Campers and households that lose mains power want one lamp that still works when its battery is flat. The product is a crank and solar camping lantern with an FM radio, a siren and a USB outlet for a phone. It lights all round, stands on a table or hangs from a hook, and is used outdoors. Between trips it must pack small in a rucksack.

It must also charge from any Micro-B lead, whose plug may measure 10.6 × 8.5 mm, and run on AAA cells from any shop (IEC R03, up to 10.5 × 44.5 mm).

The maker moulds plastics and assembles by hand. Its moulds take no more than two side slides each, and it has no equipment for welding plastic.

| Need | Target or limit |
|---|---|
| Volume | 100,000 a year |
| Works cost | at most 9 US dollars |
| Packed size, everything folded | within 120 × 120 × 230 mm |
| Mass with dry cells | at most 400 g |
| Bright light from a full charge | at least 4 hours |
| Light output, bright | at least 50 lm |
| One minute of cranking | at least 5 minutes of bright light |
| Force at the hand, about two turns a second | at most 10 N, which the drive must also bear |
| Six hours of full sun | at least 1.5 hours of bright light |
| Pull on the hanging point | 15 N |
| USB outlet | standard A socket, 4.75 to 5.25 V at 500 mA |

**Design reasoning**

**What the hours, the hook and the hand ask for**

Four hours of light sets the battery. A bright lamp of 0.5 W takes 0.5 / 3.7 = 135 mA from a lithium cell, so four hours need 540 mAh. A 500 mAh pouch would last only 3.7 h, so I choose one of 700 mAh.

At 363 g the lantern weighs 3.6 N, so the 15 N pull covers a snatch of more than four times its weight. The crank's worst case is 10 N at a radius of 50.5 mm, or 0.505 N m.

**Where the body splits, and other forks**

| Choice | Taken | Alternative | Why it loses |
|---|---|---|---|
| Body | Front and rear shells, seam upright | One-piece barrel | It bulges to 77 mm in the middle and narrows at both ends, which traps the core. Controls, crank and ports would need more than two slides |
| All-round light | Lamps on one flat board, shining up into a 45° cone | Lamps facing out on upright boards | Several boards to join and solder by hand, against the cost limit |
| Step-up | Three spur stages | Two stages of 6.4:1 | An 11-tooth pinion of module 0.8 needs a 70-tooth wheel. Its 28 mm radius runs into the shell screws, 27.8 mm from the crank's axis |
| Crank | Arm folds into the back | Fixed arm and knob | The knob would always stand about 26 mm proud of the back |

The upright seam also lets the shells close round the lamp's neck and the antenna's foot, so neither needs a ring or bracket. Controls and speaker go in front, crank and gearbox behind. The sockets go in the right side, and the batteries in the base.

**Turning light sideways**

Eight 5 mm LEDs stand on a 12.2 mm radius in a metallised dish. The cone above has a 45° face, so a ray going straight up leaves level through the clear globe. A hollow post between dish and cone carries the solar panel's leads.

The cap's four screws clamp the cone's flange against the globe, and the post and dish stand in line beneath it. Handle loads run from cap to globe to shells. The neck's foot is 45.6 mm across and the shells' opening 43.2 mm, which leaves a 1.2 mm catch all round except at the key.

**From two turns a second to 5,250 rpm**

The alternator is a bought 2 W unit. Its gears are 34:11 in module 0.8, then 47:13 twice in module 0.6: 3.09 × 3.62 × 3.62 = 40.4. A hand at 130 rpm turns it at 5,250 rpm.

Every pair has 18 mm centres, so the second compound gear sits on the crank's own axis and the gearbox stays compact.

At 10 N on the knob the first wheel's teeth carry 0.505 / 0.0136 = 37 N. Over the 7.5 mm meshing width, with a form factor of 0.3, the root stress is 37 / (7.5 × 0.8 × 0.3) = 21 MPa. Whether greased nylon bears that for life isn't shown: its fatigue limit, warm and moist, must be set against it before metal gears are ruled out. Nylon and acetal alternate, so that unlike plastics mesh.

**An arm that folds flat and stays there**

The arm turns 180° on a 3 mm pin in the hub until its back meets a ledge. It then runs about 4.7 mm above the widest part of the shell. Two squeezed O-rings stop it flopping.

Folded, the knob snaps behind two tongues moulded in its pocket. Their slits would let water in, so a bonded cup closes the pocket from inside.

**Three supplies and two USB sockets**

A 45 mm solar panel fills most of the cap's flat top. Three AAA cells in series give 4.5 V. They lie under the base behind a snap door, each pressed by a spring of about 4 N. The pouch lies above them on foam tape. At 30 mm wide and 6 mm thick it stays under the leads, where a 20 mm one, 9 mm thick, would reach them.

The Micro-B window has an 11.5 × 9 mm recess for the plug's grip. A 500 mA outlet draws 2.5 W, or 2.5 / (3.7 × 0.85) = 0.8 A from a cell rated at 1 A, assuming 85 % efficiency. Nearly empty, at 3.0 V, the cell gives 0.98 A, and the lamp adds 0.17 A, so the circuit must turn off the lamp or stop the outlet earlier.

**Pieces and how they are made**

| Pieces | Material | Process and what it asks |
|---|---|---|
| Front and rear shells | ABS | Moulded, drawn away from the seam; 2.3 mm walls, slides for base screws and ports |
| Base, cell door, cap, buttons, slider, catch cover, gear frame and cover | ABS | Moulded; hollow backs, catches over open windows, two slides for the cap's lugs |
| Cone, post, lower reflector | ABS | Moulded, then metallised; smooth faces |
| Globe | PC, clear | Moulded on a polished core; tapered walls, two slides for the neck groove |
| Handle | PC | Moulded, parted in its middle plane |
| Hub, knob, first gear, pinion | Acetal | Moulded; running play, gates off the thrust faces |
| Crank arm | PA6-GF30 | Moulded channel; a side pin forms the eye |
| Input and second gears | PA6 | Moulded through three gates in a ring |
| Contact plates | Steel DC01, nickel | Stamped from 0.5 mm strip |
| Cell springs | Spring steel, nickel | Coiled |
| Foam tape | Foam | Die cut |
| Three circuit boards | FR4 | Etched, drilled, soldered, coated |

Bought in: alternator, panel, pouch cell, LEDs, speaker, switches, sockets, plugs, telescopic antenna, solder lug, dry cells, axles, hinge pin, O-rings, washer and screws. Thread-forming screws go straight into moulded bosses, which saves inserts.

**Building it in groups**

1. Solder the boards and coat them, clear of sockets, plugs, switches and the pads for leads. Coat the leads' joints once they are soldered. Build the gearbox from its frame up and close it with the cover.
2. Bond the catch cover into the rear shell. Add gearbox, hub, arm and port board.
3. Lay buttons and slider in the front shell, then speaker, main board and antenna.
4. Snap the handle into the cap and bond in the panel. Stack dish, post and cone in the globe and screw on the cap.
5. Plug in the leads, close the shells round the neck and screw them. Plug in the batteries, screw on the base, then fit the dry cells and door.

**Against the brief**

| Target | Verdict |
|---|---|
| 100,000 a year | Not shown. Moulding, stamping and standard bought parts suit it, but at 400 a day (250 working days) mould cycles and hand assembly, with 29 screws each, must be worked out |
| Cost | Not costed: all parts, with the stronger alternator and its charger, must be priced against the 9 dollars before release. Served by ABS, plastic gears, one flat lamp board and no gaskets |
| Packed size | Met: about 101 × 91 × 205 mm, against 120 × 120 × 230 mm, with the handle folded forward, its deeper position |
| Mass | Met as drawn: 363 g of 400 g, with 11.5 g for each dry cell. If it grows with its rating, the stronger alternator adds 38 × 0.75 = 29 g and makes 392 g, so it must be weighed again, with the chips and coils that the model lacks |
| 4 hours | Met by calculation: about 5 h, as 700 / 135 = 5.2 |
| 50 lm | To be tested: an estimated 40 lm at 108 mA makes 40 × 135 / 108 = 50 lm at 135 mA, with nothing to spare. Each LED then takes 17 of its 20 mA. The sun's 1.5 hours allow at most 35 × 6 / 1.5 = 140 mA, so a shortfall calls for more efficient LEDs |
| 5 minutes from one of cranking | Missed: an estimated 280 mA charge gives 280 / 135 = 2.1 minutes. Even the alternator's full 364 mA (2 W at 5.5 V) gives 2.7. Five minutes at 135 mA (0.5 W) need 2.5 W into the cell: a switching charger of 85 % efficiency and, with about 10 % lost in the rectifier, an alternator of at least 2.5 / (0.85 × 0.9) = 3.3 W. It must be a 3.5 W unit, at extra cost; its charge is still to be checked and its room to be found. If its length grows with its power, it needs 16 × 0.75 = 12 mm more, and only about 4 mm are free between its tags and the main board's pins. The 700 mAh pouch takes 675 mA within the usual limit of 1C, but at 3.0 V the 2.5 W make 833 mA, so the charger must cap its current |
| 10 N at the hand | To be tested. 2 W at 130 rpm is 0.147 N m, or 2.9 N; at 60 % efficiency, 4.9 N, or 8.5 N with 3.5 W. The drive also needs a load test at 10 N, where the first wheel's roots see 21 MPa |
| Sun | To be tested: 35 mA × 6 h / 135 mA = 1.56 h at the panel's rating, only 4 % above the need. If it gives less, a larger panel must go on the cap's 58 mm flat top |
| 15 N pull | To be tested, upward and sideways; each cap screw takes 3.75 N |
| USB outlet | Socket met; voltage at 500 mA to be tested |
| Radio and siren | Antenna and speaker are drawn; reception and loudness to be tested |
| AAA cells | Met: 11 mm pitch, and about 47 mm between the end lips, for cells up to 10.5 × 44.5 mm |
| Micro-B plug | Room for the grip is not yet sure: 0.9 and 0.5 mm are spare, but the 0.5 leaves under 0.2 mm on one side, and the board's thickness alone may vary by 0.16 mm. The recess must be made wider than 9 mm. Engagement to be tested, as the socket's mouth lies 1.2 mm behind the recess's floor |
| Moulds and joining | Met: two slides at most, no welding |

**What I accept, and what stays open**

- The lantern is not rainproof. Globe neck, cell door and seam are plain laps; gaskets would add cost. Use outdoors is therefore unresolved: either they go in, or the buyer must be asked whether shelter from rain will do. Outdoors, water could short the lithium cell and start a fire, so its protection circuit is potted and the boards are coated. A spray test must prove both before release.
- The hub stands about 9 mm proud of the back.
- The opened arm's stop is close to its hinge, which magnifies play. I estimate 0.6 mm of clearance at worst, under a 10 N push; this needs a test.
- The knob's catches hold lightly, at about 5 N.
- A sideways pull above an estimated 22 N may free the handle, and the lantern could then drop on someone. That is 22 / 15 = 1.5 times the pull it must bear, but the pins must prove in a test before release that they hold 15 N sideways.
- The model below does not have the stronger alternator and switching charger yet, and both hold up its release.
- The pinion is only a light push fit. A flat drives it and a peg on the cover keeps it on.
- Moulded lips keep a reversed dry cell only about 0.4 mm off its contact, so the circuit guards against it too: it blocks reversed voltage and draws on the dry cells only above 2.7 V, while one reversed cell leaves 2 × 1.5 − 1.5 = 1.5 V. That guard, the standby current and the radio's amplifier need bench tests.

design.py (build123d, millimetres) builds the pieces and their assembly, and ends with product, the parts list, where each made piece names the folder of its shop programs. Its other words: bodies: what moves as one, the first standing still; joins: how the copies of a body hold; joints: a tree, each at 0 in the pose drawn; after: joints that move first; holds_by: the pair that keeps a setting, or hand, or load; stops: copies that meet at the end of a range; couples: gears, screws, belts and cables; followers: pushed along until they touch; springs: their two ends; cables: drawn only; order: each copy with the way it comes from, and how far; show: about six seconds of the product at work; limbs: a latch, tab or flap that bends as part of its piece; yearly: how many are made in a year; spec: the ratings, loads, sizes and flows of such a product. Part 1 of 2:

FILE: design.py
"""Crank and solar camping lantern with FM radio, siren and USB outlet."""
from functools import cache
from math import acos, cos, pi, radians, sin, tan

from build123d import *

CUT, KEEP = Mode.SUBTRACT, Mode.INTERSECT
DRAFT, PLAY = 0.6, 0.2

# Body. In the shells x runs across, y up from the floor and z outward from the seam.
BASE_H, BODY_TOP, WALL, LIP, CROWN = 9.5, 109, 2.3, 1.1, 1.2
BODY = [(6, 35.5, 15, 3.3), (27, 38, 14.5, 3), (48, 38.5, 14, 2.6), (69, 37.5, 14, 1.9),
        (90, 35, 13.5, 1.3), (111, 30.8, 12, 0.9)]  # height, half width, corner, its bulge
BASE = [(0, 38.8), (4.5, 38.2), (BASE_H, 36.4)]  # height, half width
SHELL_SCREWS, SHELL_JOINT = [(x, y) for x in (-24, 24) for y in (47, 98)], 12
BASE_SCREW_X, BASE_SCREW_Y, DECK = 27, 27.5, 2

# Controls
FASCIA, FASCIA_Y, FASCIA_DEPTH = (36.8, 28.2), 67.2, 0.5
KEYS, KEY_D, KEY_TOP = [(x, y) for y in (74.2, 60.2) for x in (-9.9, 1.6)], 6.3, 38.8
LIGHT_KEY, LIGHT_SIZE, LAMP = (0, 92.9), (12, 13.6), (10.4, 92.6)
LIGHT_FACE = Plane.XY.offset(6).rotated((-10, 0, 0))  # leans with the shell
SLIDER, SLOT, THROW, SLIDER_W = (12.3, 68.2), (5.6, 14.4), 2, 8
SPEAKER_Y, SOUND_RINGS, SOUND_D = 35, (5, 10), 2
SPEAKER_D, SPEAKER_SEAT, SPEAKER_TAGS = 36, 34, 13
KEY_SEAT, FLANGE, SWITCH_H, STROKE, PCB = 30, 1, 5, 0.25, 1.6
BOARD_FACE, GUIDE = KEY_SEAT - FLANGE - SWITCH_H, KEY_SEAT + 0.3  # the guides end short of the flanges: no switch is held down
BOARD_SCREWS = [(-21, 57.5), (21, 57.5), (-15.5, 98.5), (15.5, 98.5)]
BOARD_EDGE = [(26, 54), (26, 90), (19, 95), (19, 102), (-19, 102), (-19, 95), (-26, 90), (-26, 54)]
PITCH = 2.54
PUSH_PINS = [(x, y) for x in (-3.25, 3.25) for y in (-2.25, 2.25)]
SLIDE_PINS, LED_PINS = [(x, k * THROW) for x in (-1.25, 1.25) for k in (-2, -1, 1, 2)], [(-PITCH / 2, 0), (PITCH / 2, 0)]
TERMINALS = {"antenna": (-23.8, 86, 1), "speaker": (11, 56.3, 2), "link": (-6, 47, 6), "crank": (12, 47, 2)}  # middle of the row, count
PLUGS = {"Lamp plug": (17.5, 88, 4), "Link plug": (-17.5, 66.6, 6), "Cell plug": (-15, 32, 3), "Dry plug": (16.5, 37.5, 2)}
PLUG_PITCH, PLUG_H = 2, 8  # JST PH, mated

# Antenna: a bought unit on the left seam
PIVOT_X, PIVOT_Y, LEAN, TAIL_X, TAIL_T, LUG_L = -42.8, 32, 3.2, -31.5, 1.6, 7
SECTIONS, PULL = [(4.6, 77), (3.6, 78), (2.7, 79), (1.6, 82)], 62  # diameter, end

# Lamp
NECK_R, NECK_H, GROOVE_R, GROOVE_H, GLOBE_WALL = 23, 7.7, 21.4, 2.8, 1.6
GLOBE_H, GLOBE_W, GLOBE_R, GLOBE_TAPER, GLOBE_RIM, GLOBE_FLANGE = 76.3, 54.8, 14, 2, 1.8, 61
RELIEF_D, RELIEF = 4, [(0, GROOVE_R - 2.6)]  # in the neck's bore, behind the key, for the lower reflector's gate
DISH_Z, DISH_R, DISH_H, DISH_TOP = BODY_TOP - GROOVE_H, 19.8, 14.8, 2.5
POST_Z, POST_H, POST_FOOT_R, SPIGOT = DISH_Z + DISH_H, 41, 5.7, 2.5
CONE_Z, GLOBE_TOP = POST_Z + POST_H, BODY_TOP + GLOBE_H
CONE_H, CONE_R, CONE_FLANGE = GLOBE_TOP - CONE_Z, 25.5, 1.5
LEDS, LED_RING, LED_DECK, LED_BOARD_D, LED_BOARD_HOLE = 8, 12.2, 6.6, 34, 4
DISH_SCREWS, LED_PADS = [(-6.6, 0), (6.6, 0)], [(-PITCH / 2, -6), (PITCH / 2, -6)]
CAP_Z, CAP = 181.3, [(0, 40.3, 10.7), (2.7, 41.8, 11.2), (3.4, 41.8, 11.2), (13.7, 29.3, 9.5)]  # height, half width, corner
EAVES, CAP_H, LUG_X, LUG_Z, PIN_D = CAP[2][0], CAP[3][0], 41.5, 6, 3.4
PIN_L, PIN_BARB, PIN_HEAD, PIN_SPLIT = 10, 0.3, 1.8, 1  # the handle's split pins snap through the lugs
PRONG_ROOT, EYE_X = LUG_X - 0.6, LUG_X - PIN_L + PIN_HEAD + 0.3  # where the split and the lugs' eyes end
CLICK, CLICK_L, FOLD = 0.3, 1.2, 75  # a V-rib on the right pin's lower prong clicks into its eye, upright and folded either way
CAP_SCREWS, PANEL_W, PANEL_T = [(x, y) for x in (-26, 26) for y in (-26, 26)], 45, 1.6
BAIL_OUT = [(45.2, 1.5), (44.6, 9), (39.6, 21.3), (29.6, 33.5), (16.7, 43.7), (6, 49.8)]
BAIL_IN = [(2.8, 46.3), (7, 43.6), (22.8, 33.5), (35, 21.3), (41.1, 9), (41.7, -1.8)]
BAIL_T, CROWN_Y, CROWN_R, NOTCH_Y = 4.5, 49.2, 8.3, 47.1  # its thickness
DIMPLES = [(4.2, 51, 3.4), (14.5, 42.1, 2.6), (27.8, 32.2, 2.4)]  # x, y, diameter

# Crank and gears: about the hub's axis, z outward from the seam
HUB_Y, WELL_FLOOR, POCKET_FLOOR, HUB_D, JOURNAL_D, HEX = 84, 30.5, 16.5, 29, 12, 7
BEARING_D, BEARING_END, DISC_Z, HUB_WEB, HUB_SEAT = 16.2, 19, 31.2, 29.2, 31
HINGE_Y, HINGE_Z, HINGE_D, ARM_L, ARM_W, ARM_BACK, ARM_FACE, NAIL_LIP = 5, 40.7, 3, 45.5, 10, 2.5, 7.1, 2
SPINDLE_L, KNOB_L, KNOB_SEAT, KNOB_R, KNOB_Y = 9, 16, 8.7, 5.5, HUB_Y + HINGE_Y - ARM_L
CORD, RING_GAP = 1.5, 1.2  # two O-rings, squeezed between arm and hub, keep the open arm from flopping
CATCH, CATCH_W, CATCH_Y, CATCH_Z, CATCH_ROOT = 0.45, 3.8, KNOB_Y - 0.5, 20.6, 35  # two tongues hold the folded knob's rim with 5 N
CATCH_ROOM, COVER_WALL, BOND = 10.4, 1.2, 0.1  # the cover round the catches: half its width inside, its wall, its glue line
WIRE_D, SEAT_D, GRIP, SHAFT_L, SHAFT_FLAT = 2, 2.05, 0.02, 7.5, 0.6  # axles and shaft; the axles' seats; interference; the shaft's length and flat
COARSE, FINE, BACKLASH = (0.8, 34, 11, 0.4), (0.6, 47, 13, 0.3), 0.12  # the first stage and the other two: module, wheel, pinion, shift
CENTRES = FINE[0] * (FINE[1] + FINE[2]) / 2
LAY_ANGLE, ROTOR_ANGLE = -45, -135
LAY, ROTOR = [(CENTRES * cos(radians(a)), CENTRES * sin(radians(a))) for a in (LAY_ANGLE, ROTOR_ANGLE)]
FRAME_Z, COVER_Z, PLATE, FRAME_R, FRAME_WALL = 0.5, 22, 2, 17.3, 1.6
PINION_Z, PINION_FACE, SECOND_Z, FACE, INPUT_FACE, WHEEL_GAP = 3, 5, 3.8, 3.5, 8, 1.2
FIRST_Z, INPUT_Z = [SECOND_Z + k * (FACE + WHEEL_GAP) for k in (1, 2)]
WEB, INPUT_WEB = (0.9, 2.6), (2.5, 5)  # where the wheels' webs begin and end
GATE_R = 4  # the compound gears' gates lie on three pads beside the hub, clear of the frame's thrust bosses
HUB_FOOT, AXLE_L, AXLES = BEARING_END - PLAY, 20, [(*LAY, 4), (0, 0, -1)]
GEAR_SCREWS = [(-23.5, 5), (23.5, 5), (-14, -34), (14, -34)]
ROTOR_SCREWS, ROTOR_TAGS, ROTOR_L = [(-6, 6), (6, -6)], [(-4, -6), (-4, 6)], 16

# Ports in the right side, clear of the cranking hand. Their board stands upright behind the seam: x across, y up
PORT_FACE, PORT_SCREWS = 10.5, [(-17, 22), (24.5, 37.6)]
PORT_EDGE = [(-21, 16.3), (33.6, 16.3), (33.6, 32.8), (35.1, 34.3), (35.1, 44.2), (31.4, 44.2), (28.2, 41), (20, 41), (18, 43), (18, 49),
             (-16, 49), (-16, 43), (-21, 38)]
USB, MICRO, PLUG_FLOOR, USB_LEGS = (23.6, 25), (32.4, 39), 37.2, [(-6.57, 2.71), (6.57, 2.71)]

# Cell bay under the base
CELL_PITCH, CELL_Z, CELL_L, SPRING_L, STRIP = 11, 8.2, 44.3, 4.5, 0.5
CELLS = [(-1, 1), (0, -1), (1, 1)]  # place in the row, way that plus points
FLOOR_Z, DOOR_T, LEDGE_Z, BAY_W, BAY_ROOF, BAY_TOP = 1, 1.5, 3.2, 33.4, 13.6, 15.2
DIMPLE_D, DIMPLE_H, BITE = 1.6, 0.7, 0.3  # a dimple reaches the shortest plus pip of IEC R03; the barbs bite into the base
CONTACT_X, CONTACT_H, CONTACT_W = (CELL_L + SPRING_L + DIMPLE_H) / 2, 9.5, 9
DOOR, DOOR_TABS, LATCH_W, LATCH_Y, LATCH_TOP = (52, 34.8), (-14, 14), 14, 23.5, 13.4
LATCH_ROOT, LATCH_BOW, LATCH_T, BARB = BAY_W / 2 + 0.2, 2.5, 1.5, 1.2
HOOK_Z, TAG_HOLE, SPRING_D, SPRING_WIRE, SPRING_FREE = LEDGE_Z + PLAY, 4, 4, 0.4, 8.5
PACK, PACK_Y, TAPE, TAPE_SIZE = (43, 30, 6), -8, 1, (34, 14)  # a 603040 pouch with its protection board folded on


def drafted(sketch, z0, z1, draft=0, mode=Mode.ADD):
    """Extrudes a sketch from height z0 to z1, narrowing by the draft."""
    solid = extrude(sketch.sketch, abs(z1 - z0), dir=(0, 0, 1), taper=draft, mode=Mode.PRIVATE)
    add(Pos(0, 0, z0) * (solid if z1 > z0 else solid.mirror(Plane.XY)), mode=mode)


def rod(d, z0, z1, at=((0, 0),), draft=0, mode=Mode.ADD):
    """Round bosses or holes, d across at z0 and drafted toward z1."""
    with BuildSketch() as s, Locations(*at):
        Circle(d / 2)
    drafted(s, z0, z1, draft, mode)


def pad(w, h, z0, z1, at=((0, 0),), draft=0, r=0, mode=Mode.ADD):
    """Rectangular pads or pockets, w by h at z0 and drafted toward z1."""
    with BuildSketch() as s, Locations(*at):
        RectangleRounded(w, h, r) if r else Rectangle(w, h)
    drafted(s, z0, z1, draft, mode)


def oblong(w, h, z0, z1, at, draft=0, mode=Mode.ADD):
    """A round-ended pad or slot that is long in y."""
    with BuildSketch() as s, Locations(at):
        SlotOverall(h, w, rotation=90)
    drafted(s, z0, z1, draft, mode)


def turned(*profile):
    """A body of revolution about z, from (radius, height) corners."""
    with BuildSketch(Plane.XZ) as s:
        Polygon(*profile, align=None)
    revolve(s.sketch, Axis.Z)


def octagon(half, corner):
    a, b = half, half - corner
    Polygon((a, b), (b, a), (-b, a), (-a, b), (-a, -b), (-b, -a), (b, -a), (a, -b), align=None)


def about(centres, offsets):
    return [(x + u, y + v) for x, y in centres for u, v in offsets]


def terminal(name):
    """The holes for one lead's wires, or for a plug's pins, from left to right."""
    (x, y, count), pitch = (PLUGS[name], PLUG_PITCH) if name in PLUGS else (TERMINALS[name], PITCH)
    return [(x + (k - (count - 1) / 2) * pitch, y) for k in range(count)]


def outline(half, corner, bulge, inset=0, reach=None):
    """The body's section: crowned faces and bulged corners; one half, run on by reach past the seam, or whole."""
    h, k = half - inset, corner - 0.6 * inset
    a, b, m = h - CROWN, h - k, h - (k + CROWN) / 2 + 0.7 * bulge * k / corner
    x, y = (h + CROWN * reach / b, -reach) if reach else (h, 0)
    with BuildLine() as line:
        for s in (1, -1):
            Line((s * x, y), (s * a, b))
            ThreePointArc((s * a, b), (s * m, m), (s * b, a))
        ThreePointArc((b, a), (0, h), (-b, a))
        Line((-x, y), (x, y)) if reach else mirror(about=Plane.XZ)
    make_face(line.edges())


@cache
def hull(inset, below=0):
    """Half of the barrel-shaped body, inset from its skin, from below the seam outward."""
    with BuildPart() as p:
        for y, *row in BODY:
            with BuildSketch(Plane.XZ.offset(-y)):
                outline(*row, inset, reach=15)
        loft()
        split(bisect_by=Plane((0, BODY_TOP - inset, 0), z_dir=(0, -1, -tan(radians(1)))))
        split(bisect_by=Plane((0, BASE_H, 0), z_dir=(0, 1, 0)))
        split(bisect_by=Plane.XY.offset(-below))
        if not inset:
            ends = [[e for e in p.faces().sort_by(Axis.Y)[k].edges() if e.center().Z > 1] for k in (0, -1)]
            chamfer(ends[0] + ends[1], 0.7)
    return p.part


def seam(inset):
    return hull(inset).faces().sort_by(Axis.Z)[0]


@cache
def base_pilots():
    """Holes for the base's screws"""
    with BuildPart() as p:
        with BuildSketch(Plane.XZ.offset(-BASE_H)), Locations((-BASE_SCREW_X, BASE_SCREW_Y), (BASE_SCREW_X, BASE_SCREW_Y)):
            Circle(1.05)
        extrude(amount=-7)
    return p.part


@cache
def seam_notches(side):
    """Half of the opening for the globe's neck and half of the antenna's; the rear has the keyway."""
    with BuildPart() as p:
        with BuildSketch(Plane.XZ.offset(-BODY_TOP - 1)):
            Circle(GROOVE_R + PLAY)
            if side < 0:
                with Locations((0, GROOVE_R + 0.5)):
                    Trapezoid(4.4, 2.4, 85)
        extrude(amount=5)
        with BuildSketch(Plane.YZ.offset(side * -34)), Locations((PIVOT_Y, -1.5)):
            SlotCenterToCenter(3, 5.1, rotation=90)
        extrude(amount=side * -6)
    return p.part


def shell_fittings(side):
    """What both shells carry: bosses for the base's screws and half of the antenna's collar."""
    with BuildPart() as bosses:
        pad(5.4, 8.4, 40, BASE_SCREW_Y - 2.7, [(x, BASE_H + 3.9) for x in (-BASE_SCREW_X, BASE_SCREW_X)], DRAFT)
        fillet(bosses.edges().group_by(Axis.Z)[0].filter_by(Axis.Y), 2.3)
        add(hull(1), mode=KEEP)
    with BuildPart() as collar:
        with BuildSketch(Plane.YZ.offset(side * -37.4)), Locations((PIVOT_Y, 0)):
            Circle(3.7)
        extrude(amount=side * -1.9)
        split(bisect_by=Plane.XY)
    add([bosses.part, collar.part])
    add([base_pilots(), seam_notches(side)], mode=CUT)


def light_key(grow, z0, z1, draft=0, mode=Mode.ADD, at=(0, 0)):
    with BuildSketch() as s:
        with Locations(at):
            Trapezoid(*LIGHT_SIZE, 86.5)
        fillet(s.vertices(), 2.4)
        if grow:
            offset(amount=grow)
    drafted(s, z0, z1, draft, mode)


def make_front_shell():
    ties = [(x * 1.3, y) for x, y in SHELL_SCREWS]
    with BuildPart() as inside:
        rod(6, 40, SHELL_JOINT, SHELL_SCREWS, DRAFT)
        pad(12, 1.6, 40, SHELL_JOINT + 2, ties, DRAFT)
        rod(5, 40, BOARD_FACE, BOARD_SCREWS, DRAFT)
        pad(10, 6, 40, TAIL_T / 2, [(TAIL_X - 1.8, PIVOT_Y)], DRAFT, 2.6)
        rod(KEY_D + 3.2, 40, GUIDE, KEYS, DRAFT)
        light_key(1.6, 40, GUIDE, DRAFT, at=LIGHT_KEY)
        oblong(SLOT[0] + 3, SLOT[1] + 3, 40, GUIDE, SLIDER, DRAFT)
        rod(SPEAKER_D + 2.8, 40, SPEAKER_SEAT - 2.5, [(0, SPEAKER_Y)], DRAFT)
        rod(SPEAKER_D + 0.2, SPEAKER_SEAT - 2.5, SPEAKER_SEAT, [(0, SPEAKER_Y)], mode=CUT)
        rod(SPEAKER_D - 2.4, SPEAKER_SEAT, 40, [(0, SPEAKER_Y)], 1, CUT)
        add(hull(1), mode=KEEP)
    with BuildPart() as fascia:
        pad(*FASCIA, 30, 40, [(0, FASCIA_Y)], r=5)
        add(hull(FASCIA_DEPTH), mode=CUT)
    with BuildPart() as p:
        add(hull(0))
        extrude(seam(1.25), LIP)
        add(fascia.part, mode=CUT)
        chamfer(max(p.faces(), key=lambda f: len(f.inner_wires())).inner_wires()[0].edges(), FASCIA_DEPTH - 0.1)
        add(hull(WALL, 3), mode=CUT)
        add(inside.part)
        shell_fittings(1)
        rod(KEY_D + 2 * PLAY, KEY_SEAT, 40, KEYS, DRAFT, CUT)
        light_key(PLAY, KEY_SEAT, 40, DRAFT, CUT, LIGHT_KEY)
        oblong(*SLOT, KEY_SEAT, 40, SLIDER, DRAFT, CUT)
        rod(3.3, KEY_SEAT, 40, [LAMP], mode=CUT)
        sound = [(0, 0)] + [(r * cos(k * pi / 4), r * sin(k * pi / 4)) for r in SOUND_RINGS for k in range(8)]
        rod(SOUND_D, SPEAKER_SEAT, 40, about([(0, SPEAKER_Y)], sound), mode=CUT)
        rod(2.2, SHELL_JOINT, 33, SHELL_SCREWS[::2], DRAFT, CUT)
        rod(2.2, SHELL_JOINT, 28, SHELL_SCREWS[1::2], DRAFT, CUT)
        rod(1.8, BOARD_FACE, BOARD_FACE + 6.5, BOARD_SCREWS, mode=CUT)
        rod(2.2, TAIL_T / 2, 22, [(TAIL_X, PIVOT_Y)], DRAFT, CUT)
    return p.part


def arm_channel(grow, mode=Mode.ADD):
    pad(ARM_W + 2 + 2 * grow, HUB_Y - KNOB_Y, 40, WELL_FLOOR - grow, [(0, (HUB_Y + KNOB_Y) / 2)], 1, mode=mode)


def knob_pocket(grow, floor=POCKET_FLOOR):
    pad(13.6 + 2 * grow, 20 + 2 * grow, 40, floor, [(0, KNOB_Y - 3.2)], 1, 4 + grow)


@cache
def rear_wells(grow):
    """The hollows for hub, arm, knob and screw heads; grown, they are their walls"""
    with BuildPart() as p:
        rod(HUB_D + 2 + 2 * grow, 40, WELL_FLOOR - grow, [(0, HUB_Y)], 1)
        arm_channel(grow)
        knob_pocket(grow)  # a sleeve: the catch cover is its floor
        rod(6.4 + 1.6 * grow, 40, 2 - SHELL_JOINT - grow, SHELL_SCREWS, DRAFT)
    return p.part


def catch_windows(mode=Mode.ADD):
    """Openings in the pocket's sides under the two barbs"""
    pad(5, CATCH_W + 1, POCKET_FLOOR - 3, CATCH_Z, [(s * (KNOB_R - CATCH + 2.42), CATCH_Y) for s in (-1, 1)], DRAFT, mode=mode)


def catch_slits(mode=Mode.ADD):
    """Slits that free a tongue in each side of the pocket"""
    pad(5.6, 1.5, POCKET_FLOOR - 3, CATCH_ROOT, [(x, CATCH_Y + s * (CATCH_W / 2 + 0.75)) for x in (-7.4, 7.4) for s in (-1, 1)], DRAFT, mode=mode)


@cache
def port_windows():
    """Openings in the side for both sockets"""
    usb, micro = (USB[1], PORT_FACE - 3.85), (MICRO[1], PORT_FACE - 1.3)
    with BuildPart() as p:
        with BuildSketch(Plane.YZ.offset(-33.5)):
            with Locations(usb):
                RectangleRounded(15, 7.6, 0.5)  # USB-A socket, 14.4 x 7 over its flared mouth
            with Locations(micro):
                RectangleRounded(8.4, 3.4, 1)  # Micro-B socket
        extrude(amount=-30)
        with BuildSketch(Plane.YZ.offset(-PLUG_FLOOR)), Locations(micro):
            RectangleRounded(11.5, 9, 2)  # room for a Micro-B plug of 10.6 x 8.5
        extrude(amount=-30)
    return p.part

def make_rear_shell():
    gear_screws, port_screws = about([(0, HUB_Y)], GEAR_SCREWS), [(-x, y) for x, y in PORT_SCREWS]
    tip = KNOB_R - CATCH
    with BuildPart() as inside:
        add(rear_wells(2))
        pad(10, 2, 40, 3, [(x * 1.35, y) for x, y in SHELL_SCREWS], DRAFT)
        rod(BEARING_D, WELL_FLOOR - 1, BEARING_END, [(0, HUB_Y)], DRAFT)
        rod(5, 40, COVER_Z + PLATE, gear_screws, DRAFT)
        rod(6, 40, PORT_FACE + PCB, port_screws, DRAFT)
        pad(12, 1.8, 40, PORT_FACE + 8, about(port_screws[1:], [(-7.5, 0)]), DRAFT)  # takes the plugs' push
        add(hull(1, SHELL_JOINT + 1), mode=KEEP)
    with BuildPart() as p:
        add(hull(0))
        extrude(seam(1.15), -LIP - 0.1, mode=CUT)
        add(hull(WALL, 3), mode=CUT)
        add(inside.part)
        shell_fittings(-1)
        add([rear_wells(0), port_windows()], mode=CUT)
        catch_windows(CUT)
        with BuildSketch(Plane.XZ.offset(-CATCH_Y)):  # barbs: 22 degrees going in, 34 coming out
            Polygon((tip, CATCH_Z), (tip + 1.4, CATCH_Z - 2.1), (8.2, CATCH_Z - 2.1), (8.3, CATCH_Z + 4.4), (tip + 1.6, CATCH_Z + 4.4), (tip, CATCH_Z + 0.4), align=None)
            mirror(about=Plane.YZ)
        extrude(amount=CATCH_W / 2 + 0.4, both=True)
        catch_slits(CUT)
        rod(JOURNAL_D + PLAY, WELL_FLOOR + PLAY, HUB_FOOT, [(0, HUB_Y)], DRAFT, CUT)  # drafted like the hub's journal, and greased
        rod(2.8, -SHELL_JOINT, 0, SHELL_SCREWS, mode=CUT)
        rod(1.8, COVER_Z + PLATE, COVER_Z + PLATE + 6.5, gear_screws, mode=CUT)
        rod(2.2, PORT_FACE + PCB, 34, port_screws, DRAFT, CUT)
    return p.part


@cache
def catch_room(grow=0):
    """Room for the pocket's sleeve, and a chamber behind each tongue that drains through the lower slit; grown, the cover's outside"""
    with BuildPart() as p:
        knob_pocket(2 + BOND + grow, POCKET_FLOOR - grow)
        pad(2 * (CATCH_ROOM + grow), CATCH_W + 3 + 2 * grow, 40, POCKET_FLOOR - grow, [(0, CATCH_Y)], 1, 0.8 + grow)
    return p.part


def make_catch_cover():
    """A cup over the knob's pocket, bonded all round its rim: it shuts the catches' slits off from the inside"""
    with BuildPart() as p:
        add(catch_room(COVER_WALL))
        add(catch_room(), mode=CUT)
        arm_channel(2 + BOND, CUT)
        add(hull(WALL + BOND), mode=KEEP)
    return p.part


def make_radio_button():
    with BuildPart() as p:
        rod(KEY_D + 2, -FLANGE, 0)
        rod(KEY_D, 0, KEY_TOP - KEY_SEAT, draft=DRAFT)
        fillet(p.edges().sort_by(Axis.Z)[-1], 0.6)
        rod(2.8, -FLANGE, KEY_TOP - KEY_SEAT - 1.6, draft=DRAFT, mode=CUT)
    return p.part

def make_light_button():
    with BuildPart() as room:
        light_key(-1.4, -FLANGE, 8, 1)
        split(bisect_by=LIGHT_FACE.offset(-1.6), keep=Keep.BOTTOM)
        rod(2.6, 8, -FLANGE, draft=DRAFT, mode=CUT)
    with BuildPart() as p:
        light_key(0, 0, 8, DRAFT)
        split(bisect_by=LIGHT_FACE, keep=Keep.BOTTOM)
        fillet(p.faces().sort_by(Axis.Z)[-1].edges(), 0.9)
        light_key(1, -FLANGE, 0)
        add(room.part, mode=CUT)
    return p.part


def make_slider():
    top = KEY_TOP - KEY_SEAT - 0.4
    with BuildPart() as p:
        oblong(SLOT[0] - 2 * PLAY, SLOT[1] - 2 * THROW - 1, 0, top, (0, 0), DRAFT)
        with BuildSketch(Plane.YZ), Locations((0, top)), GridLocations(2.8, 1, 3, 1):
            Circle(0.65)
        extrude(amount=1.9, both=True)
        pad(SLIDER_W, SLOT[1] + 2 * THROW + 1, -FLANGE, 0, r=1)
        pad(2.2, 2.2, -FLANGE, top - 1.2, draft=DRAFT, mode=CUT)
        rod(1.5, -FLANGE, top - 1.2, [(0, -2.9), (0, 2.9)], DRAFT, CUT)
    return p.part


def make_globe():
    inner, foot = GROOVE_R - 1.3, -GROOVE_H - GLOBE_WALL
    with BuildPart() as p:
        pad(GLOBE_W, GLOBE_W, GLOBE_H, NECK_H, draft=GLOBE_TAPER, r=GLOBE_R)
        fillet(p.edges().group_by(Axis.Z)[0], 0.8)
        pad(GLOBE_FLANGE, GLOBE_FLANGE, GLOBE_H - GLOBE_RIM, GLOBE_H, r=4.5)
        pad(GLOBE_W - 2 * GLOBE_WALL, GLOBE_W - 2 * GLOBE_WALL, GLOBE_H, NECK_H + GLOBE_WALL,
            draft=GLOBE_TAPER, r=GLOBE_R - GLOBE_WALL, mode=CUT)
        turned((0, foot), (NECK_R - 0.2, foot), (NECK_R - 0.2, -GROOVE_H), (GROOVE_R, -GROOVE_H), (GROOVE_R, 0),
               (NECK_R - 0.1, 0), (NECK_R + 0.1, NECK_H), (0, NECK_H))
        pad(4, 2, -GROOVE_H, 0, [(0, GROOVE_R + 0.3)])  # key
        rod(2 * (NECK_R - GLOBE_WALL), NECK_H + GLOBE_WALL, 2.5, draft=1, mode=CUT)
        rod(2 * inner, 2.5, -GROOVE_H, draft=1, mode=CUT)
        rod(RELIEF_D, 2.5, -GROOVE_H, RELIEF, 1, CUT)
        rod(2 * inner - 5, -GROOVE_H, foot, mode=CUT)
        rod(2.4, GLOBE_H - GLOBE_RIM, GLOBE_H, CAP_SCREWS, mode=CUT)
    return p.part


def led_places():
    return PolarLocations(LED_RING, LEDS, 180 / LEDS).local_locations


def make_lower_reflector():
    under = DISH_H - DISH_TOP
    with BuildPart() as p:
        with BuildSketch(Plane.XZ) as s:
            with BuildLine():
                Polyline((18.3, DISH_H), (3.85, DISH_H), (3.85, under), (17.1, under))
                RadiusArc((17.1, under), (18.3, 0), 80)
                Line((18.3, 0), (DISH_R, 0))
                RadiusArc((DISH_R, 0), (18.3, DISH_H), -80)
            make_face()
            fillet(s.vertices().group_by(Axis.Y)[-1].sort_by(Axis.X)[-1], 1)
        revolve(axis=Axis.Z)
        rod(7.6, DISH_H, under, led_places(), 24, CUT)
        rod(4.6, under, LED_DECK, DISH_SCREWS, DRAFT)
        rod(1.8, LED_DECK, under + 0.5, DISH_SCREWS, mode=CUT)
    return p.part


def make_post():
    with BuildPart() as p:
        with BuildSketch(Plane.XZ):
            with BuildLine():
                Polyline((4.35, 13), (4.05, POST_H), (3.2, POST_H), (3.2, POST_H + SPIGOT), (2.1, POST_H + SPIGOT),
                         (2.6, -DISH_TOP), (3.7, -DISH_TOP), (3.7, 0), (POST_FOOT_R, 0))
                RadiusArc((POST_FOOT_R, 0), (4.35, 13), 70)
            make_face()
        revolve(axis=Axis.Z)
    return p.part


def make_cone():
    top = CONE_H + CONE_FLANGE
    with BuildPart() as p:
        pad(GLOBE_FLANGE, GLOBE_FLANGE, CONE_H, top, r=4.5)  # shuts the globe's square mouth
        rod(5.1, CONE_H, top, CAP_SCREWS, mode=CUT)
        rod(2 * CONE_R - 1, CONE_H, top, mode=CUT)
        turned((3.35, 0), (4.6, 0), (CONE_R - 0.1, 20.8), (CONE_R, CONE_H), (CONE_R, top), (CONE_R - 1.5, top),
               (CONE_R - 1.6, 21.4), (5, SPIGOT), (3.35, SPIGOT))
    return p.part


def click(angles, grow=0):
    """The section of the pin's V-rib, or of its grooves, at these angles from straight down."""
    with Locations(*[Rot(0, 0, angle) * Pos(0, 0.8 - PIN_D / 2 - CLICK) for angle in angles]):
        RegularPolygon(0.8 + grow, 4)


@cache
def lug_eye():
    """A lug's hole. Both have the three grooves, so that the handle goes in either way round"""
    with BuildPart() as p:
        with BuildSketch(Plane.YZ.offset(EYE_X - PLAY)), Locations((0, LUG_Z)):
            Circle(PIN_D / 2)
            click((-FOLD, 0, FOLD), 0.03)
        extrude(amount=PIN_L)
    return p.part


@cache
def cap_room(grow=0):
    with BuildPart() as lugs:  # cored out, with room for the pins' barbs
        pad(2 * (EYE_X + grow), 5 + grow, 1, LUG_Z + 2.4 + grow, draft=DRAFT)
        fillet(lugs.edges().group_by(Axis.Z)[-1].filter_by(Axis.X), 2.2)
    with BuildPart() as p:
        for z, half, corner in ((0, 38.9, 9.9), (3.1, 38.8, 9.9), (CAP_H - 2 * PANEL_T + grow, 29.9, 8.6)):
            with BuildSketch(Plane.XY.offset(z)):
                octagon(half + grow, corner)
        loft(ruled=True)
        add(lugs.part)
    return p.part


def make_cap():
    under = CAP_H - 2 * PANEL_T
    with BuildPart() as lug:
        for x, r in ((LUG_X, 3.4), (LUG_X - 11, 4.8)):
            with BuildSketch(Plane.YZ.offset(x)):
                with BuildLine():
                    ThreePointArc((-r, LUG_Z + 0.3), (0, LUG_Z + r), (r, LUG_Z + 0.3))
                    Polyline((r, LUG_Z + 0.3), (r + 0.3, EAVES), (-r - 0.3, EAVES), (-r, LUG_Z + 0.3))
                make_face()
        loft()
        mirror(about=Plane.YZ)
    with BuildPart() as saddle:  # carries the eye on under the roof
        pad(6, PIN_D + 3, LUG_Z + 2.2, LUG_Z - PIN_D / 2 - 1.5, [(EYE_X + 3, 0)], DRAFT)
        fillet(saddle.edges().group_by(Axis.Z)[0].filter_by(Axis.X), 2.5)
        add(cap_room(0.6), mode=KEEP)
    with BuildPart() as p:
        for z, half, corner in CAP:
            with BuildSketch(Plane.XY.offset(z)):
                octagon(half, corner)
        loft(ruled=True)
        add(lug.part)
        add(cap_room(), mode=CUT)
        add([saddle.part, saddle.part.mirror(Plane.YZ)])
        add([lug_eye(), lug_eye().mirror(Plane.YZ)], mode=CUT)
        rod(51.4, under, GLOBE_TOP + CONE_FLANGE - CAP_Z, draft=1)  # ring that clamps the cone
        rod(48.4, GLOBE_TOP + CONE_FLANGE - CAP_Z, under, draft=1, mode=CUT)
        rod(4.8, under, GLOBE_TOP - CAP_Z, CAP_SCREWS, DRAFT)
        rod(1.8, GLOBE_TOP - CAP_Z, under, CAP_SCREWS, mode=CUT)
        pad(PANEL_W + 0.4, PANEL_W + 0.4, CAP_H, CAP_H - PANEL_T, r=1.2, mode=CUT)
        rod(10, under, CAP_H, mode=CUT)
    return p.part


def make_handle():
    tip, r = LUG_X - PIN_L, (PIN_D - PLAY) / 2
    with BuildPart() as stub:
        with BuildSketch():
            Polygon((tip, 0), (tip, r - 0.3), (tip + PIN_HEAD - 0.4, PIN_D / 2 + PIN_BARB), (tip + PIN_HEAD, PIN_D / 2 + PIN_BARB), (tip + PIN_HEAD, 0), align=None)
        revolve(axis=Axis.X)
        pad(2 * LUG_X, 2 * PIN_D, -1.1, 1.1, mode=KEEP)
        with BuildSketch(Plane.YZ.offset(LUG_X + 1)):
            Circle(r)
        extrude(amount=PIN_HEAD - PIN_L - 1)
        with BuildSketch():
            SlotOverall(2 * PRONG_ROOT, PIN_SPLIT)
        extrude(amount=PIN_D, both=True, mode=CUT)
    with BuildPart() as p:
        with BuildSketch():
            with BuildLine():
                Spline(*BAIL_OUT)
                Polyline(BAIL_OUT[-1], (0, CROWN_Y + 2), (0, NOTCH_Y))
                TangentArc((0, NOTCH_Y), BAIL_IN[0], tangent=(1, 0))
                Spline(*BAIL_IN)
                RadiusArc(BAIL_IN[-1], BAIL_OUT[0], -3.4)
            make_face()
            mirror(about=Plane.YZ)
            with Locations((0, CROWN_Y)):
                Circle(CROWN_R)
            with BuildLine():
                ThreePointArc((-BAIL_IN[0][0], BAIL_IN[0][1]), (0, NOTCH_Y), BAIL_IN[0])
                Spline(*BAIL_IN)
                Spline(*[(-x, y) for x, y in BAIL_IN])
                Line(BAIL_IN[-1], (-BAIL_IN[-1][0], BAIL_IN[-1][1]))
            make_face(mode=CUT)
        extrude(amount=BAIL_T / 2, both=True)
        fillet(p.faces().filter_by(Plane.XY).edges(), 1)
        add([stub.part, stub.part.mirror(Plane.YZ)])
        with BuildSketch(Plane.YZ.offset(tip + PIN_HEAD)):
            click([-90])
        extrude(amount=CLICK_L)
        for side in (1, -1):
            for x, y, d in DIMPLES:
                with Locations(*[(side * x, y, z * (BAIL_T / 2 + d * 0.4)) for z in (1, -1)]):
                    Sphere(d * 0.64, rotation=(90, 0, 0), mode=CUT)
    return p.part


def teeth(module, count, shift, z0, z1):
    """A spur gear with involute teeth of 20 degrees and fully rounded roots, one tooth on x."""
    pitch, alpha = module * count / 2, radians(20)
    root, tip, base = pitch + module * (shift - 1.25), pitch + module * (shift + 1), pitch * cos(alpha)
    half = (module * (pi / 2 + 2 * shift * tan(alpha)) - BACKLASH / 2) / (2 * pitch) + tan(alpha) - alpha
    radii = [tip - 2 * module * k / 4 for k in range(4, -1, -1)]
    flank = [(r, half - tan(a) + a) for r in radii for a in [acos(min(base / r, 1))]]
    step, edges = 2 * pi / count, []
    for k in range(count):
        at = lambda r, a: (r * cos(k * step + a), r * sin(k * step + a))
        rise, fall = [at(r, -a) for r, a in flank], [at(r, a) for r, a in flank[::-1]]
        edges += [Edge.make_spline(rise), Edge.make_three_point_arc(rise[-1], at(tip, 0), fall[0]), Edge.make_spline(fall),
                  Edge.make_three_point_arc(fall[-1], at(root, step / 2), at(radii[0], step - flank[0][1]))]
    extrude(Pos(0, 0, z0) * Face(Wire(edges)), z1 - z0)


def wheel(stage, face, web):
    """A stage's large wheel, cored from both sides down to its web."""
    module, count, _, shift = stage
    teeth(module, count, -shift, 0, face)
    for z0, z1 in zip((0, face), web):
        rod(module * (count - 8.6), z0, z1, draft=3, mode=CUT)
    rod(7, web[0], 0, draft=1)


def gate_pads():
    rod(2, WEB[0], 0, PolarLocations(GATE_R, 3).local_locations, 1)


def pinion(stage, z0, z1):
    module, _, count, shift = stage
    teeth(module, count, shift, z0, z1)


def meshed(stage, angle, toward):
    """The angle of a pinion that lies in that direction from its wheel at this angle."""
    return toward + 180 - (180 - stage[1] * (toward - angle)) / stage[2]


def make_input_gear():
    top, end, seat = HUB_FOOT - INPUT_Z, HUB_WEB - 0.6 - INPUT_Z, AXLES[1][2] + AXLE_L + 0.3 - INPUT_Z
    with BuildPart() as p:
        wheel(COARSE, INPUT_FACE, INPUT_WEB)
        rod(BEARING_D - 2, INPUT_WEB[1], top)  # thrust collar
        with BuildSketch(Plane.XY.offset(top)):
            RegularPolygon(HEX / 2, 6, major_radius=False)
        extrude(amount=end - top, taper=DRAFT)  # ends short of the hub's web, with room for its gates
        rod(WIRE_D + PLAY, 0, seat, mode=CUT)  # blind: it keeps the axle in the frame
        rod(2.1, seat + 1.2, end, mode=CUT)
    return p.part


def make_first_gear():
    shroud, length = FACE + 0.7, COVER_Z - PLAY - FIRST_Z
    with BuildPart() as p:
        wheel(FINE, FACE, WEB)
        gate_pads()
        rod(11.5, WEB[1], shroud, draft=3)
        pinion(COARSE, shroud, shroud + INPUT_FACE)
        rod(6.4, shroud + INPUT_FACE, length, draft=3)  # thrust collar
        rod(WIRE_D + PLAY, 0, length, mode=CUT)
    return p.part


def make_second_gear():
    length = INPUT_Z - PLAY - SECOND_Z
    with BuildPart() as p:
        wheel(FINE, FACE, WEB)
        gate_pads()
        pinion(FINE, WEB[1], length)
        rod(WIRE_D + PLAY, 0, length, mode=CUT)
    return p.part


def make_pinion():
    with BuildPart() as p:
        pinion(FINE, 0, PINION_FACE)
        rod(WIRE_D - GRIP, 0, PINION_FACE, mode=CUT)
        pad(1, 2, 0, PINION_FACE, [(SHAFT_FLAT + 0.5, 0)])
    return p.part


def gear_case(r, z0, z1, draft=0, mode=Mode.ADD):
    with BuildSketch() as s:
        Polygon((0, 0), ROTOR, LAY, align=None)
        offset(amount=r)
    drafted(s, z0, z1, draft, mode)


def gear_flange(z0):
    gear_case(FRAME_R, z0, z0 + PLATE)
    for x, y in GEAR_SCREWS:
        with BuildSketch(Plane.XY.offset(z0)) as ear:
            SlotCenterPoint((0.9 * x, 0.9 * y), (x, y), 6.4)
        extrude(ear.sketch, PLATE)
    rod(2.4, z0, z0 + PLATE, GEAR_SCREWS, mode=CUT)


def make_gear_frame():
    floor = FRAME_Z + PLATE
    with BuildPart() as p:
        gear_flange(COVER_Z - PLATE)
        gear_case(FRAME_R, COVER_Z - PLATE, FRAME_Z, 1)
        gear_case(FRAME_R - FRAME_WALL, COVER_Z, floor, 1, CUT)
        rod(5.2, floor, FIRST_Z - PLAY, [LAY], DRAFT)
        rod(5.2, floor, SECOND_Z - PLAY)
        rod(5.2, FRAME_Z, AXLES[1][2] - 1.4)
        for x, y, z in AXLES:
            rod(SEAT_D, z, FIRST_Z, [(x, y)], mode=CUT)
        rod(6 + PLAY, FRAME_Z, floor, [ROTOR], mode=CUT)
        rod(2.2, FRAME_Z, floor, about([ROTOR], ROTOR_SCREWS), mode=CUT)
    return p.part


def make_gear_cover():
    with BuildPart() as p:
        gear_flange(0)
        gear_case(FRAME_R - FRAME_WALL - 0.1, 0, -1)  # the lip centres the frame, and the shell's bearing centres the cover
        gear_case(FRAME_R - FRAME_WALL - 1.1, 0, -1, mode=CUT)
        rod(BEARING_D, 0, PLATE, mode=CUT)
        rod(5.2, PLATE, PLATE + 1.4, [LAY])
        rod(SEAT_D, 0, PLATE + 0.1, [LAY], mode=CUT)
        rod(3.2, 0, FRAME_Z + SHAFT_L + 0.3 - COVER_Z, [ROTOR], DRAFT)  # keeps the pinion on its shaft
    return p.part


def make_crank_hub():
    collar, deck, top, cheek = WELL_FLOOR + PLAY, DISC_Z + 2, HINGE_Z + 3.8, 3.8
    ring = HINGE_D + 2 * CORD
    with BuildPart() as seats:  # open upward; their round ends centre the O-rings on the pin
        pad(ARM_W + 2 * RING_GAP + 0.1, ring + 0.3, top, HINGE_Z - ring / 2 - 0.1, [(0, HINGE_Y)], DRAFT)
        fillet(seats.edges().group_by(Axis.Z)[0].filter_by(Axis.X), ring / 2)
    with BuildPart() as p:
        pad(cheek, 12.2, deck, top, [(x * (ARM_W / 2 + PLAY + cheek / 2), HINGE_Y) for x in (-1, 1)], DRAFT)
        fillet(p.edges().group_by(Axis.Z)[-1].filter_by(Axis.X), 2)
        add(seats.part, mode=CUT)
        pad(ARM_W + 4, 2.2, deck, HINGE_Z + ARM_BACK, [(0, HINGE_Y + 4.8)], DRAFT)  # stop for the opened arm
        rod(HUB_D, DISC_Z, deck)
        rod(BEARING_D - 1, DISC_Z, collar)  # thrust collar
        rod(JOURNAL_D, collar, HUB_FOOT, draft=DRAFT)
        with BuildSketch(Plane.XY.offset(HUB_FOOT)):
            RegularPolygon((HEX + PLAY) / 2, 6, major_radius=False)
        extrude(amount=HUB_WEB - HUB_FOOT, taper=DRAFT, mode=CUT)
        rod(2.8, HUB_WEB, HUB_SEAT, mode=CUT)
        rod(5.6, HUB_SEAT, deck, mode=CUT)
        with BuildSketch(Plane.YZ), Locations((HINGE_Y, HINGE_Z)):
            Circle((HINGE_D + 0.3) / 2)
        extrude(amount=HUB_D / 2, both=True, mode=CUT)
    return p.part


def make_crank_arm():
    """About its hinge pin, folded."""
    eye, end = 3.2, -ARM_L - ARM_W
    with BuildPart() as p:
        with BuildSketch(Plane.XY.offset(-ARM_BACK)), Locations((0, (ARM_W - ARM_L) / 2)):
            SlotCenterToCenter(ARM_L + ARM_W, ARM_W, rotation=90)
        extrude(amount=ARM_FACE, both=True, taper=1)
        with BuildSketch(Plane.YZ):
            with BuildLine():
                ThreePointArc((-eye, 0), (0, eye), (eye, 0))
                Polyline((eye, 0), (eye, -ARM_BACK), (-1, -ARM_FACE), (end, -ARM_FACE), (end, -ARM_BACK), (-eye, -ARM_BACK), (-eye, 0))
            make_face()
            Circle((HINGE_D - GRIP) / 2, mode=CUT)
        extrude(amount=ARM_W, both=True, mode=KEEP)
        rod(ARM_W - 2, -ARM_BACK, -ARM_BACK - 1.6, [(0, -ARM_L - 1 - NAIL_LIP)], 1)  # lip for a fingernail
        oblong(ARM_W - 4.6, ARM_L - 10, -ARM_FACE, -ARM_BACK - 2.2, (0, -ARM_L / 2), 1, CUT)
        rod(5.4, -ARM_FACE, -ARM_FACE - SPINDLE_L, [(0, -ARM_L)], DRAFT)
        rod(2.15, -ARM_FACE - SPINDLE_L, -ARM_FACE, [(0, -ARM_L)], DRAFT, CUT)
        rod(6.4, -ARM_BACK, 1.8 - ARM_FACE, [(0, -ARM_L)], 2, CUT)
    return p.part


def make_crank_knob():
    with BuildPart() as p:
        turned((2.85, 0), (4.6, 0), (KNOB_R - 0.6, KNOB_L - 3.2), (KNOB_R, KNOB_L - 2.3), (KNOB_R, KNOB_L), (3.9, KNOB_L), (3.8, KNOB_SEAT), (2.75, KNOB_SEAT))
        fillet(p.edges().group_by(Axis.Z)[-1].sort_by(SortBy.RADIUS)[-1], 0.8)
    return p.part

def contact_slots():
    """Side, y and width of the contact plates: the two end plates, then the two bridges."""
    return [(s, -s * CELL_PITCH, CONTACT_W) for s in (1, -1)] + [(s, s * CELL_PITCH / 2, CONTACT_W + CELL_PITCH) for s in (1, -1)]


def bay_notches():
    """Windows over the ledges that the door's tabs and latch catch on."""
    pad(7, 4, BAY_TOP, LEDGE_Z, [(x, -BAY_W / 2 - 1.2) for x in DOOR_TABS], 1, mode=CUT)
    pad(LATCH_W + 1.4, 4, BAY_TOP, LEDGE_Z, [(0, BAY_W / 2 + 1.2)], 1, mode=CUT)

def make_base():
    rebate, lips = FLOOR_Z + DOOR_T + 0.1, CONTACT_X - 1.05
    with BuildPart() as hollow:
        for z, half in ((0, BASE[0][1]), (BASE_H - DECK, 37.2)):
            with BuildSketch(Plane.XY.offset(z)):
                outline(half, *BODY[0][2:], inset=2)
        loft()
        with BuildSketch(Plane.XY.offset(BASE_H - DECK)):
            octagon(32, 14)
        extrude(amount=FLOOR_Z + DECK - BASE_H, taper=2, mode=CUT)
    with BuildPart() as p:
        for z, half in BASE:
            with BuildSketch(Plane.XY.offset(z)):
                outline(half, *BODY[0][2:])
        loft()
        fillet(p.edges().group_by(Axis.Z)[0], 0.8)
        add(hollow.part, mode=CUT)
        with BuildSketch(Plane.XY.offset(BASE_H)):
            octagon(30, 12.8)
        extrude(amount=LEDGE_Z - BASE_H, taper=2, mode=CUT)
        rod(2.8, BASE_H - DECK, BASE_H, [(a * BASE_SCREW_X, b * BASE_SCREW_Y) for a in (-1, 1) for b in (-1, 1)], mode=CUT)
        pad(2 * CONTACT_X + 5, BAY_W + 4, LEDGE_Z, BAY_TOP, draft=1, r=2)  # bay for three AAA cells, IEC R03
        pad(DOOR[0] + 2 * PLAY, DOOR[1] + 2 * PLAY, FLOOR_Z, rebate, r=1.2, mode=CUT)
        pad(2, 5, FLOOR_Z, rebate, [(DOOR[0] / 2, 0)], r=0.6, mode=CUT)  # clears the door's gate
        pad(2 * lips, BAY_W, rebate, BAY_ROOF, draft=DRAFT, mode=CUT)
        pad(40, 1.2, BAY_ROOF, BAY_ROOF - 2.5, [(0, y * CELL_PITCH / 2) for y in (-1, 1)], 2)
        pad(4, 6.6, rebate, BAY_ROOF, [(x * (CONTACT_X - 1.8), y * CELL_PITCH) for x in (-1, 1) for y in (-1, 0, 1)], DRAFT, mode=CUT)
        for side, y, w in contact_slots():
            pad(STRIP + 0.25, w + 0.5, rebate, BAY_ROOF, [(side * (CONTACT_X + STRIP / 2), y)], DRAFT, mode=CUT)
        pad(1.2, 3.6, BAY_ROOF, BAY_TOP, [(s * (CONTACT_X + STRIP / 2 - 0.3), y) for s, y, _ in contact_slots()[:2]], mode=CUT)
        bay_notches()
        pad(6.6, 2, rebate, LEDGE_Z, [(x, -DOOR[1] / 2 - PLAY + 1) for x in DOOR_TABS], mode=CUT)
        pad(LATCH_W + 0.6, 8, FLOOR_Z, LEDGE_Z, [(0, LATCH_Y + 0.1 - 4)], mode=CUT)
        pad(5, 6, FLOOR_Z, LEDGE_Z, [(0, LATCH_Y)], r=1.5, mode=CUT)  # for a fingernail
        ribs = [(x * (PACK[0] / 2 + 1.1), PACK_Y + y) for x in (-1, 1) for y in (-6, 6)]
        pad(1.2, 4, BAY_TOP, BAY_TOP + 4, ribs, 1)  # the cell's leads leave between them
    return p.part


def make_cell_door():
    edge, top, hook, root = DOOR[1] / 2, FLOOR_Z + DOOR_T, HOOK_Z, LATCH_ROOT
    mid, r, t = root + 0.15 + LATCH_BOW, LATCH_BOW, LATCH_T
    with BuildPart() as p:
        pad(*DOOR, FLOOR_Z, top, r=1)
        with BuildSketch(*[Plane.YZ.offset(x) for x in DOOR_TABS]):
            Polygon((1.6 - edge, top), (1.6 - edge, hook + 1.2), (-edge - 1.8, hook + 1.2), (-edge - 1.8, hook), (-edge, hook), (-edge, top), align=None)
        extrude(amount=3, both=True)
        with BuildSketch(Plane.YZ):
            with BuildLine():
                Polyline((root + 0.15, LATCH_TOP), (root, top), (root, FLOOR_Z), (root + t, FLOOR_Z), (mid - r + t, LATCH_TOP))
                ThreePointArc((mid - r + t, LATCH_TOP), (mid, LATCH_TOP + r - t), (mid + r - t, LATCH_TOP))
                Polyline((mid + r - t, LATCH_TOP), (LATCH_Y - t, hook), (LATCH_Y - t, FLOOR_Z), (LATCH_Y, FLOOR_Z), (LATCH_Y, hook),
                         (LATCH_Y + BARB, hook), (LATCH_Y - 0.45, hook + 3), (mid + r, LATCH_TOP))
                ThreePointArc((mid + r, LATCH_TOP), (mid, LATCH_TOP + r), (mid - r, LATCH_TOP))
            make_face()
        extrude(amount=LATCH_W / 2, both=True)
    return p.part


def contact_outline(w, tag):
    """Corners (x, y, radius) of a contact plate with a barb on each edge; its top edge lies on x."""
    side = [(w / 2, -CONTACT_H, 0.5), (w / 2, -7, 0), (w / 2 + PLAY + BITE, -7, 0), (w / 2, -5, 0), (w / 2, 0, 0.5)]
    side += [(1.6, 0, 0), (1.6, 5.6, 0.5)] * tag
    return side + [(-x, y, r) for x, y, r in side[::-1]]


def dimples(w):
    """One for each cell that a plate of this width faces."""
    return [(x, CELL_Z - BAY_ROOF) for x in sorted({(CONTACT_W - w) / 2, (w - CONTACT_W) / 2})]


def contact(w, tag):
    corners = contact_outline(w, tag)
    with BuildPart() as p:
        with BuildSketch() as s:
            Polygon(*[c[:2] for c in corners], align=None)
            for x, y, r in corners:
                if r:
                    fillet(s.vertices().sort_by_distance((x, y, 0))[0], r)
        extrude(amount=STRIP)
        rod(DIMPLE_D + 2 * DIMPLE_H, STRIP, STRIP + DIMPLE_H, dimples(w), 45)
        rod(DIMPLE_D + 2 * DIMPLE_H, 0, DIMPLE_H, dimples(w), 45, CUT)
        if tag:
            rod(1, 0, STRIP, [(0, TAG_HOLE)], mode=CUT)
    return p.part


def make_end_contact():
    return contact(CONTACT_W, True)


def make_bridge_contact():
    return contact(CONTACT_W + CELL_PITCH, False)


def make_cell_spring():
    with BuildPart() as p:
        rod(SPRING_D, 0, SPRING_L)
        rod(SPRING_D - 2 * SPRING_WIRE, 0, SPRING_L, mode=CUT)
    return p.part


def make_foam_tape():
    with BuildPart() as p:
        pad(*TAPE_SIZE, 0, TAPE, r=1)
    return p.part


def make_main_board():
    with BuildPart() as p:
        with BuildSketch():
            Polygon(*BOARD_EDGE, align=None)
        extrude(amount=PCB)
        rod(2.4, 0, PCB, BOARD_SCREWS, mode=CUT)
        rod(0.9, 0, PCB, terminal("antenna") + terminal("speaker"), mode=CUT)
        rod(0.75, 0, PCB, terminal("Lamp plug") + terminal("Link plug"), mode=CUT)
        rod(1.1, 0, PCB, about(KEYS + [LIGHT_KEY], PUSH_PINS), mode=CUT)
        rod(0.9, 0, PCB, about([SLIDER], SLIDE_PINS) + about([LAMP], [(y, x) for x, y in LED_PINS]), mode=CUT)
    return p.part


def make_led_board():
    with BuildPart() as p:
        rod(LED_BOARD_D, 0, PCB)
        rod(LED_BOARD_HOLE, 0, PCB, mode=CUT)
        rod(2.4, 0, PCB, DISH_SCREWS, mode=CUT)
        rod(0.9, 0, PCB, LED_PADS, mode=CUT)
        rod(0.9, 0, PCB, [place * Pos(x, y) for place in led_places() for x, y in LED_PINS], mode=CUT)
    return p.part


def make_port_board():
    with BuildPart() as p:
        with BuildSketch():
            Polygon(*PORT_EDGE, align=None)
        extrude(amount=PCB)
        rod(2.8, 0, PCB, PORT_SCREWS, mode=CUT)
        rod(2.3, 0, PCB, about([USB], [(y, x) for x, y in USB_LEGS]), mode=CUT)
        rod(0.9, 0, PCB, terminal("link") + terminal("crank"), mode=CUT)
        rod(0.75, 0, PCB, terminal("Cell plug") + terminal("Dry plug"), mode=CUT)
    return p.part


# Bought parts, to their outside sizes
def screw(d, length, tapping=True):
    head, tip = 0.95 * d if tapping else d, 0.8 * d if tapping else 0.12 * d
    with BuildPart() as p:
        turned((0, -length), (0.1 * d if tapping else 0.38 * d, -length), (d / 2, tip - length), (d / 2, 0), (head, 0),
               (head, 0.45 * d), (0.63 * d, 0.8 * d), (0, 0.8 * d))
        for w, h in ((d, 0.22 * d), (0.22 * d, d)):
            pad(w, h, 0.4 * d, d, mode=CUT)
    return p.part


def pin(d, length):
    with BuildPart() as p:
        rod(d, 0, length)
        chamfer(p.edges().filter_by(GeomType.CIRCLE), 0.2)
    return p.part


def o_ring(bore, cord):
    with BuildPart() as p:
        Torus((bore + cord) / 2, cord / 2)
    return p.part


def washer(bore, d, t, tag=0):
    with BuildPart() as p:
        rod(d, 0, t)
        if tag:
            pad(2.4, tag, 0, t, [(0, tag / 2)], r=1)
        rod(bore, 0, t, mode=CUT)
    return p.part


def led(d, height, legs):
    with BuildPart() as p:
        rod(d, 0, height - d / 2)
        with Locations((0, 0, height - d / 2)):
            Sphere(d / 2)
        rod(d + 0.8, 0, 1)
        rod(0.5, 0, -legs, LED_PINS)
    return p.part


def push_switch():
    with BuildPart() as case:
        pad(6, 6, 0, 3.5)
        rod(0.7, 1.5, -PCB - 1, PUSH_PINS)
        rod(3.6, 2.5 - STROKE, 3.5, mode=CUT)
    with BuildPart() as plunger:
        rod(3.5, 2.5, SWITCH_H)
    return case.part, plunger.part


def slide_switch():
    with BuildPart() as case:
        pad(4.4, 11.6, 0, SWITCH_H - 0.1)
        rod(0.6, 0, -PCB - 1, SLIDE_PINS)
        pad(2.1, 2 + 2 * THROW, 2.5, SWITCH_H, mode=CUT)
    with BuildPart() as lever:
        pad(2, 2, 2.5, SWITCH_H + 5)
    return case.part, lever.part


def alternator():
    with BuildPart() as case:
        rod(28, 0, -ROTOR_L)
        fillet(case.edges().sort_by(Axis.Z)[0], 1.5)
        rod(6, 0, 1.6)
        pad(2, 0.5, -ROTOR_L, -ROTOR_L - 2, ROTOR_TAGS)
        rod(WIRE_D, 0, -3, ROTOR_SCREWS, mode=CUT)
        rod(WIRE_D + 0.05, 1.6, 0, mode=CUT)
        rod(4.1, 0, -10.1, mode=CUT)
    with BuildPart() as shaft:
        rod(4, -10, -0.1)
        rod(WIRE_D, -0.1, SHAFT_L)
        pad(1, 2, PINION_Z - FRAME_Z, SHAFT_L, [(SHAFT_FLAT + 0.5, 0)], mode=CUT)
    return case.part, shaft.part


def speaker():
    r = SPEAKER_D / 2
    with BuildPart() as p:
        turned((0, -0.8), (5, -1.4), (r - 1.5, -0.5), (r - 1.5, 0), (r, 0), (r, -2.4), (r - 3, -2.8), (9, -3.4), (9, -5.5), (0, -5.5))
        pad(8, 3, -2.5, -3.6, [(0, SPEAKER_TAGS)])
    return p.part


def usb_a():
    """USB-A socket, opening 12.5 x 5.12, about its first row of pins."""
    with BuildPart() as p:
        pad(13.1, 14, 1, 6.7, [(0, 6)])
        pad(14.4, 0.3, 0.35, 7.35, [(0, 12.85)])
        pad(13.1, 8, 0, 1, [(0, 3)])
        pad(0.4, 1.6, 1, -PCB - 1, USB_LEGS)
        pad(12.5, 9, 1.29, 6.41, [(0, 8.5)], mode=CUT)
        pad(11.1, 8.4, 3.95, 5.8, [(0, 8.2)])
    return p.part
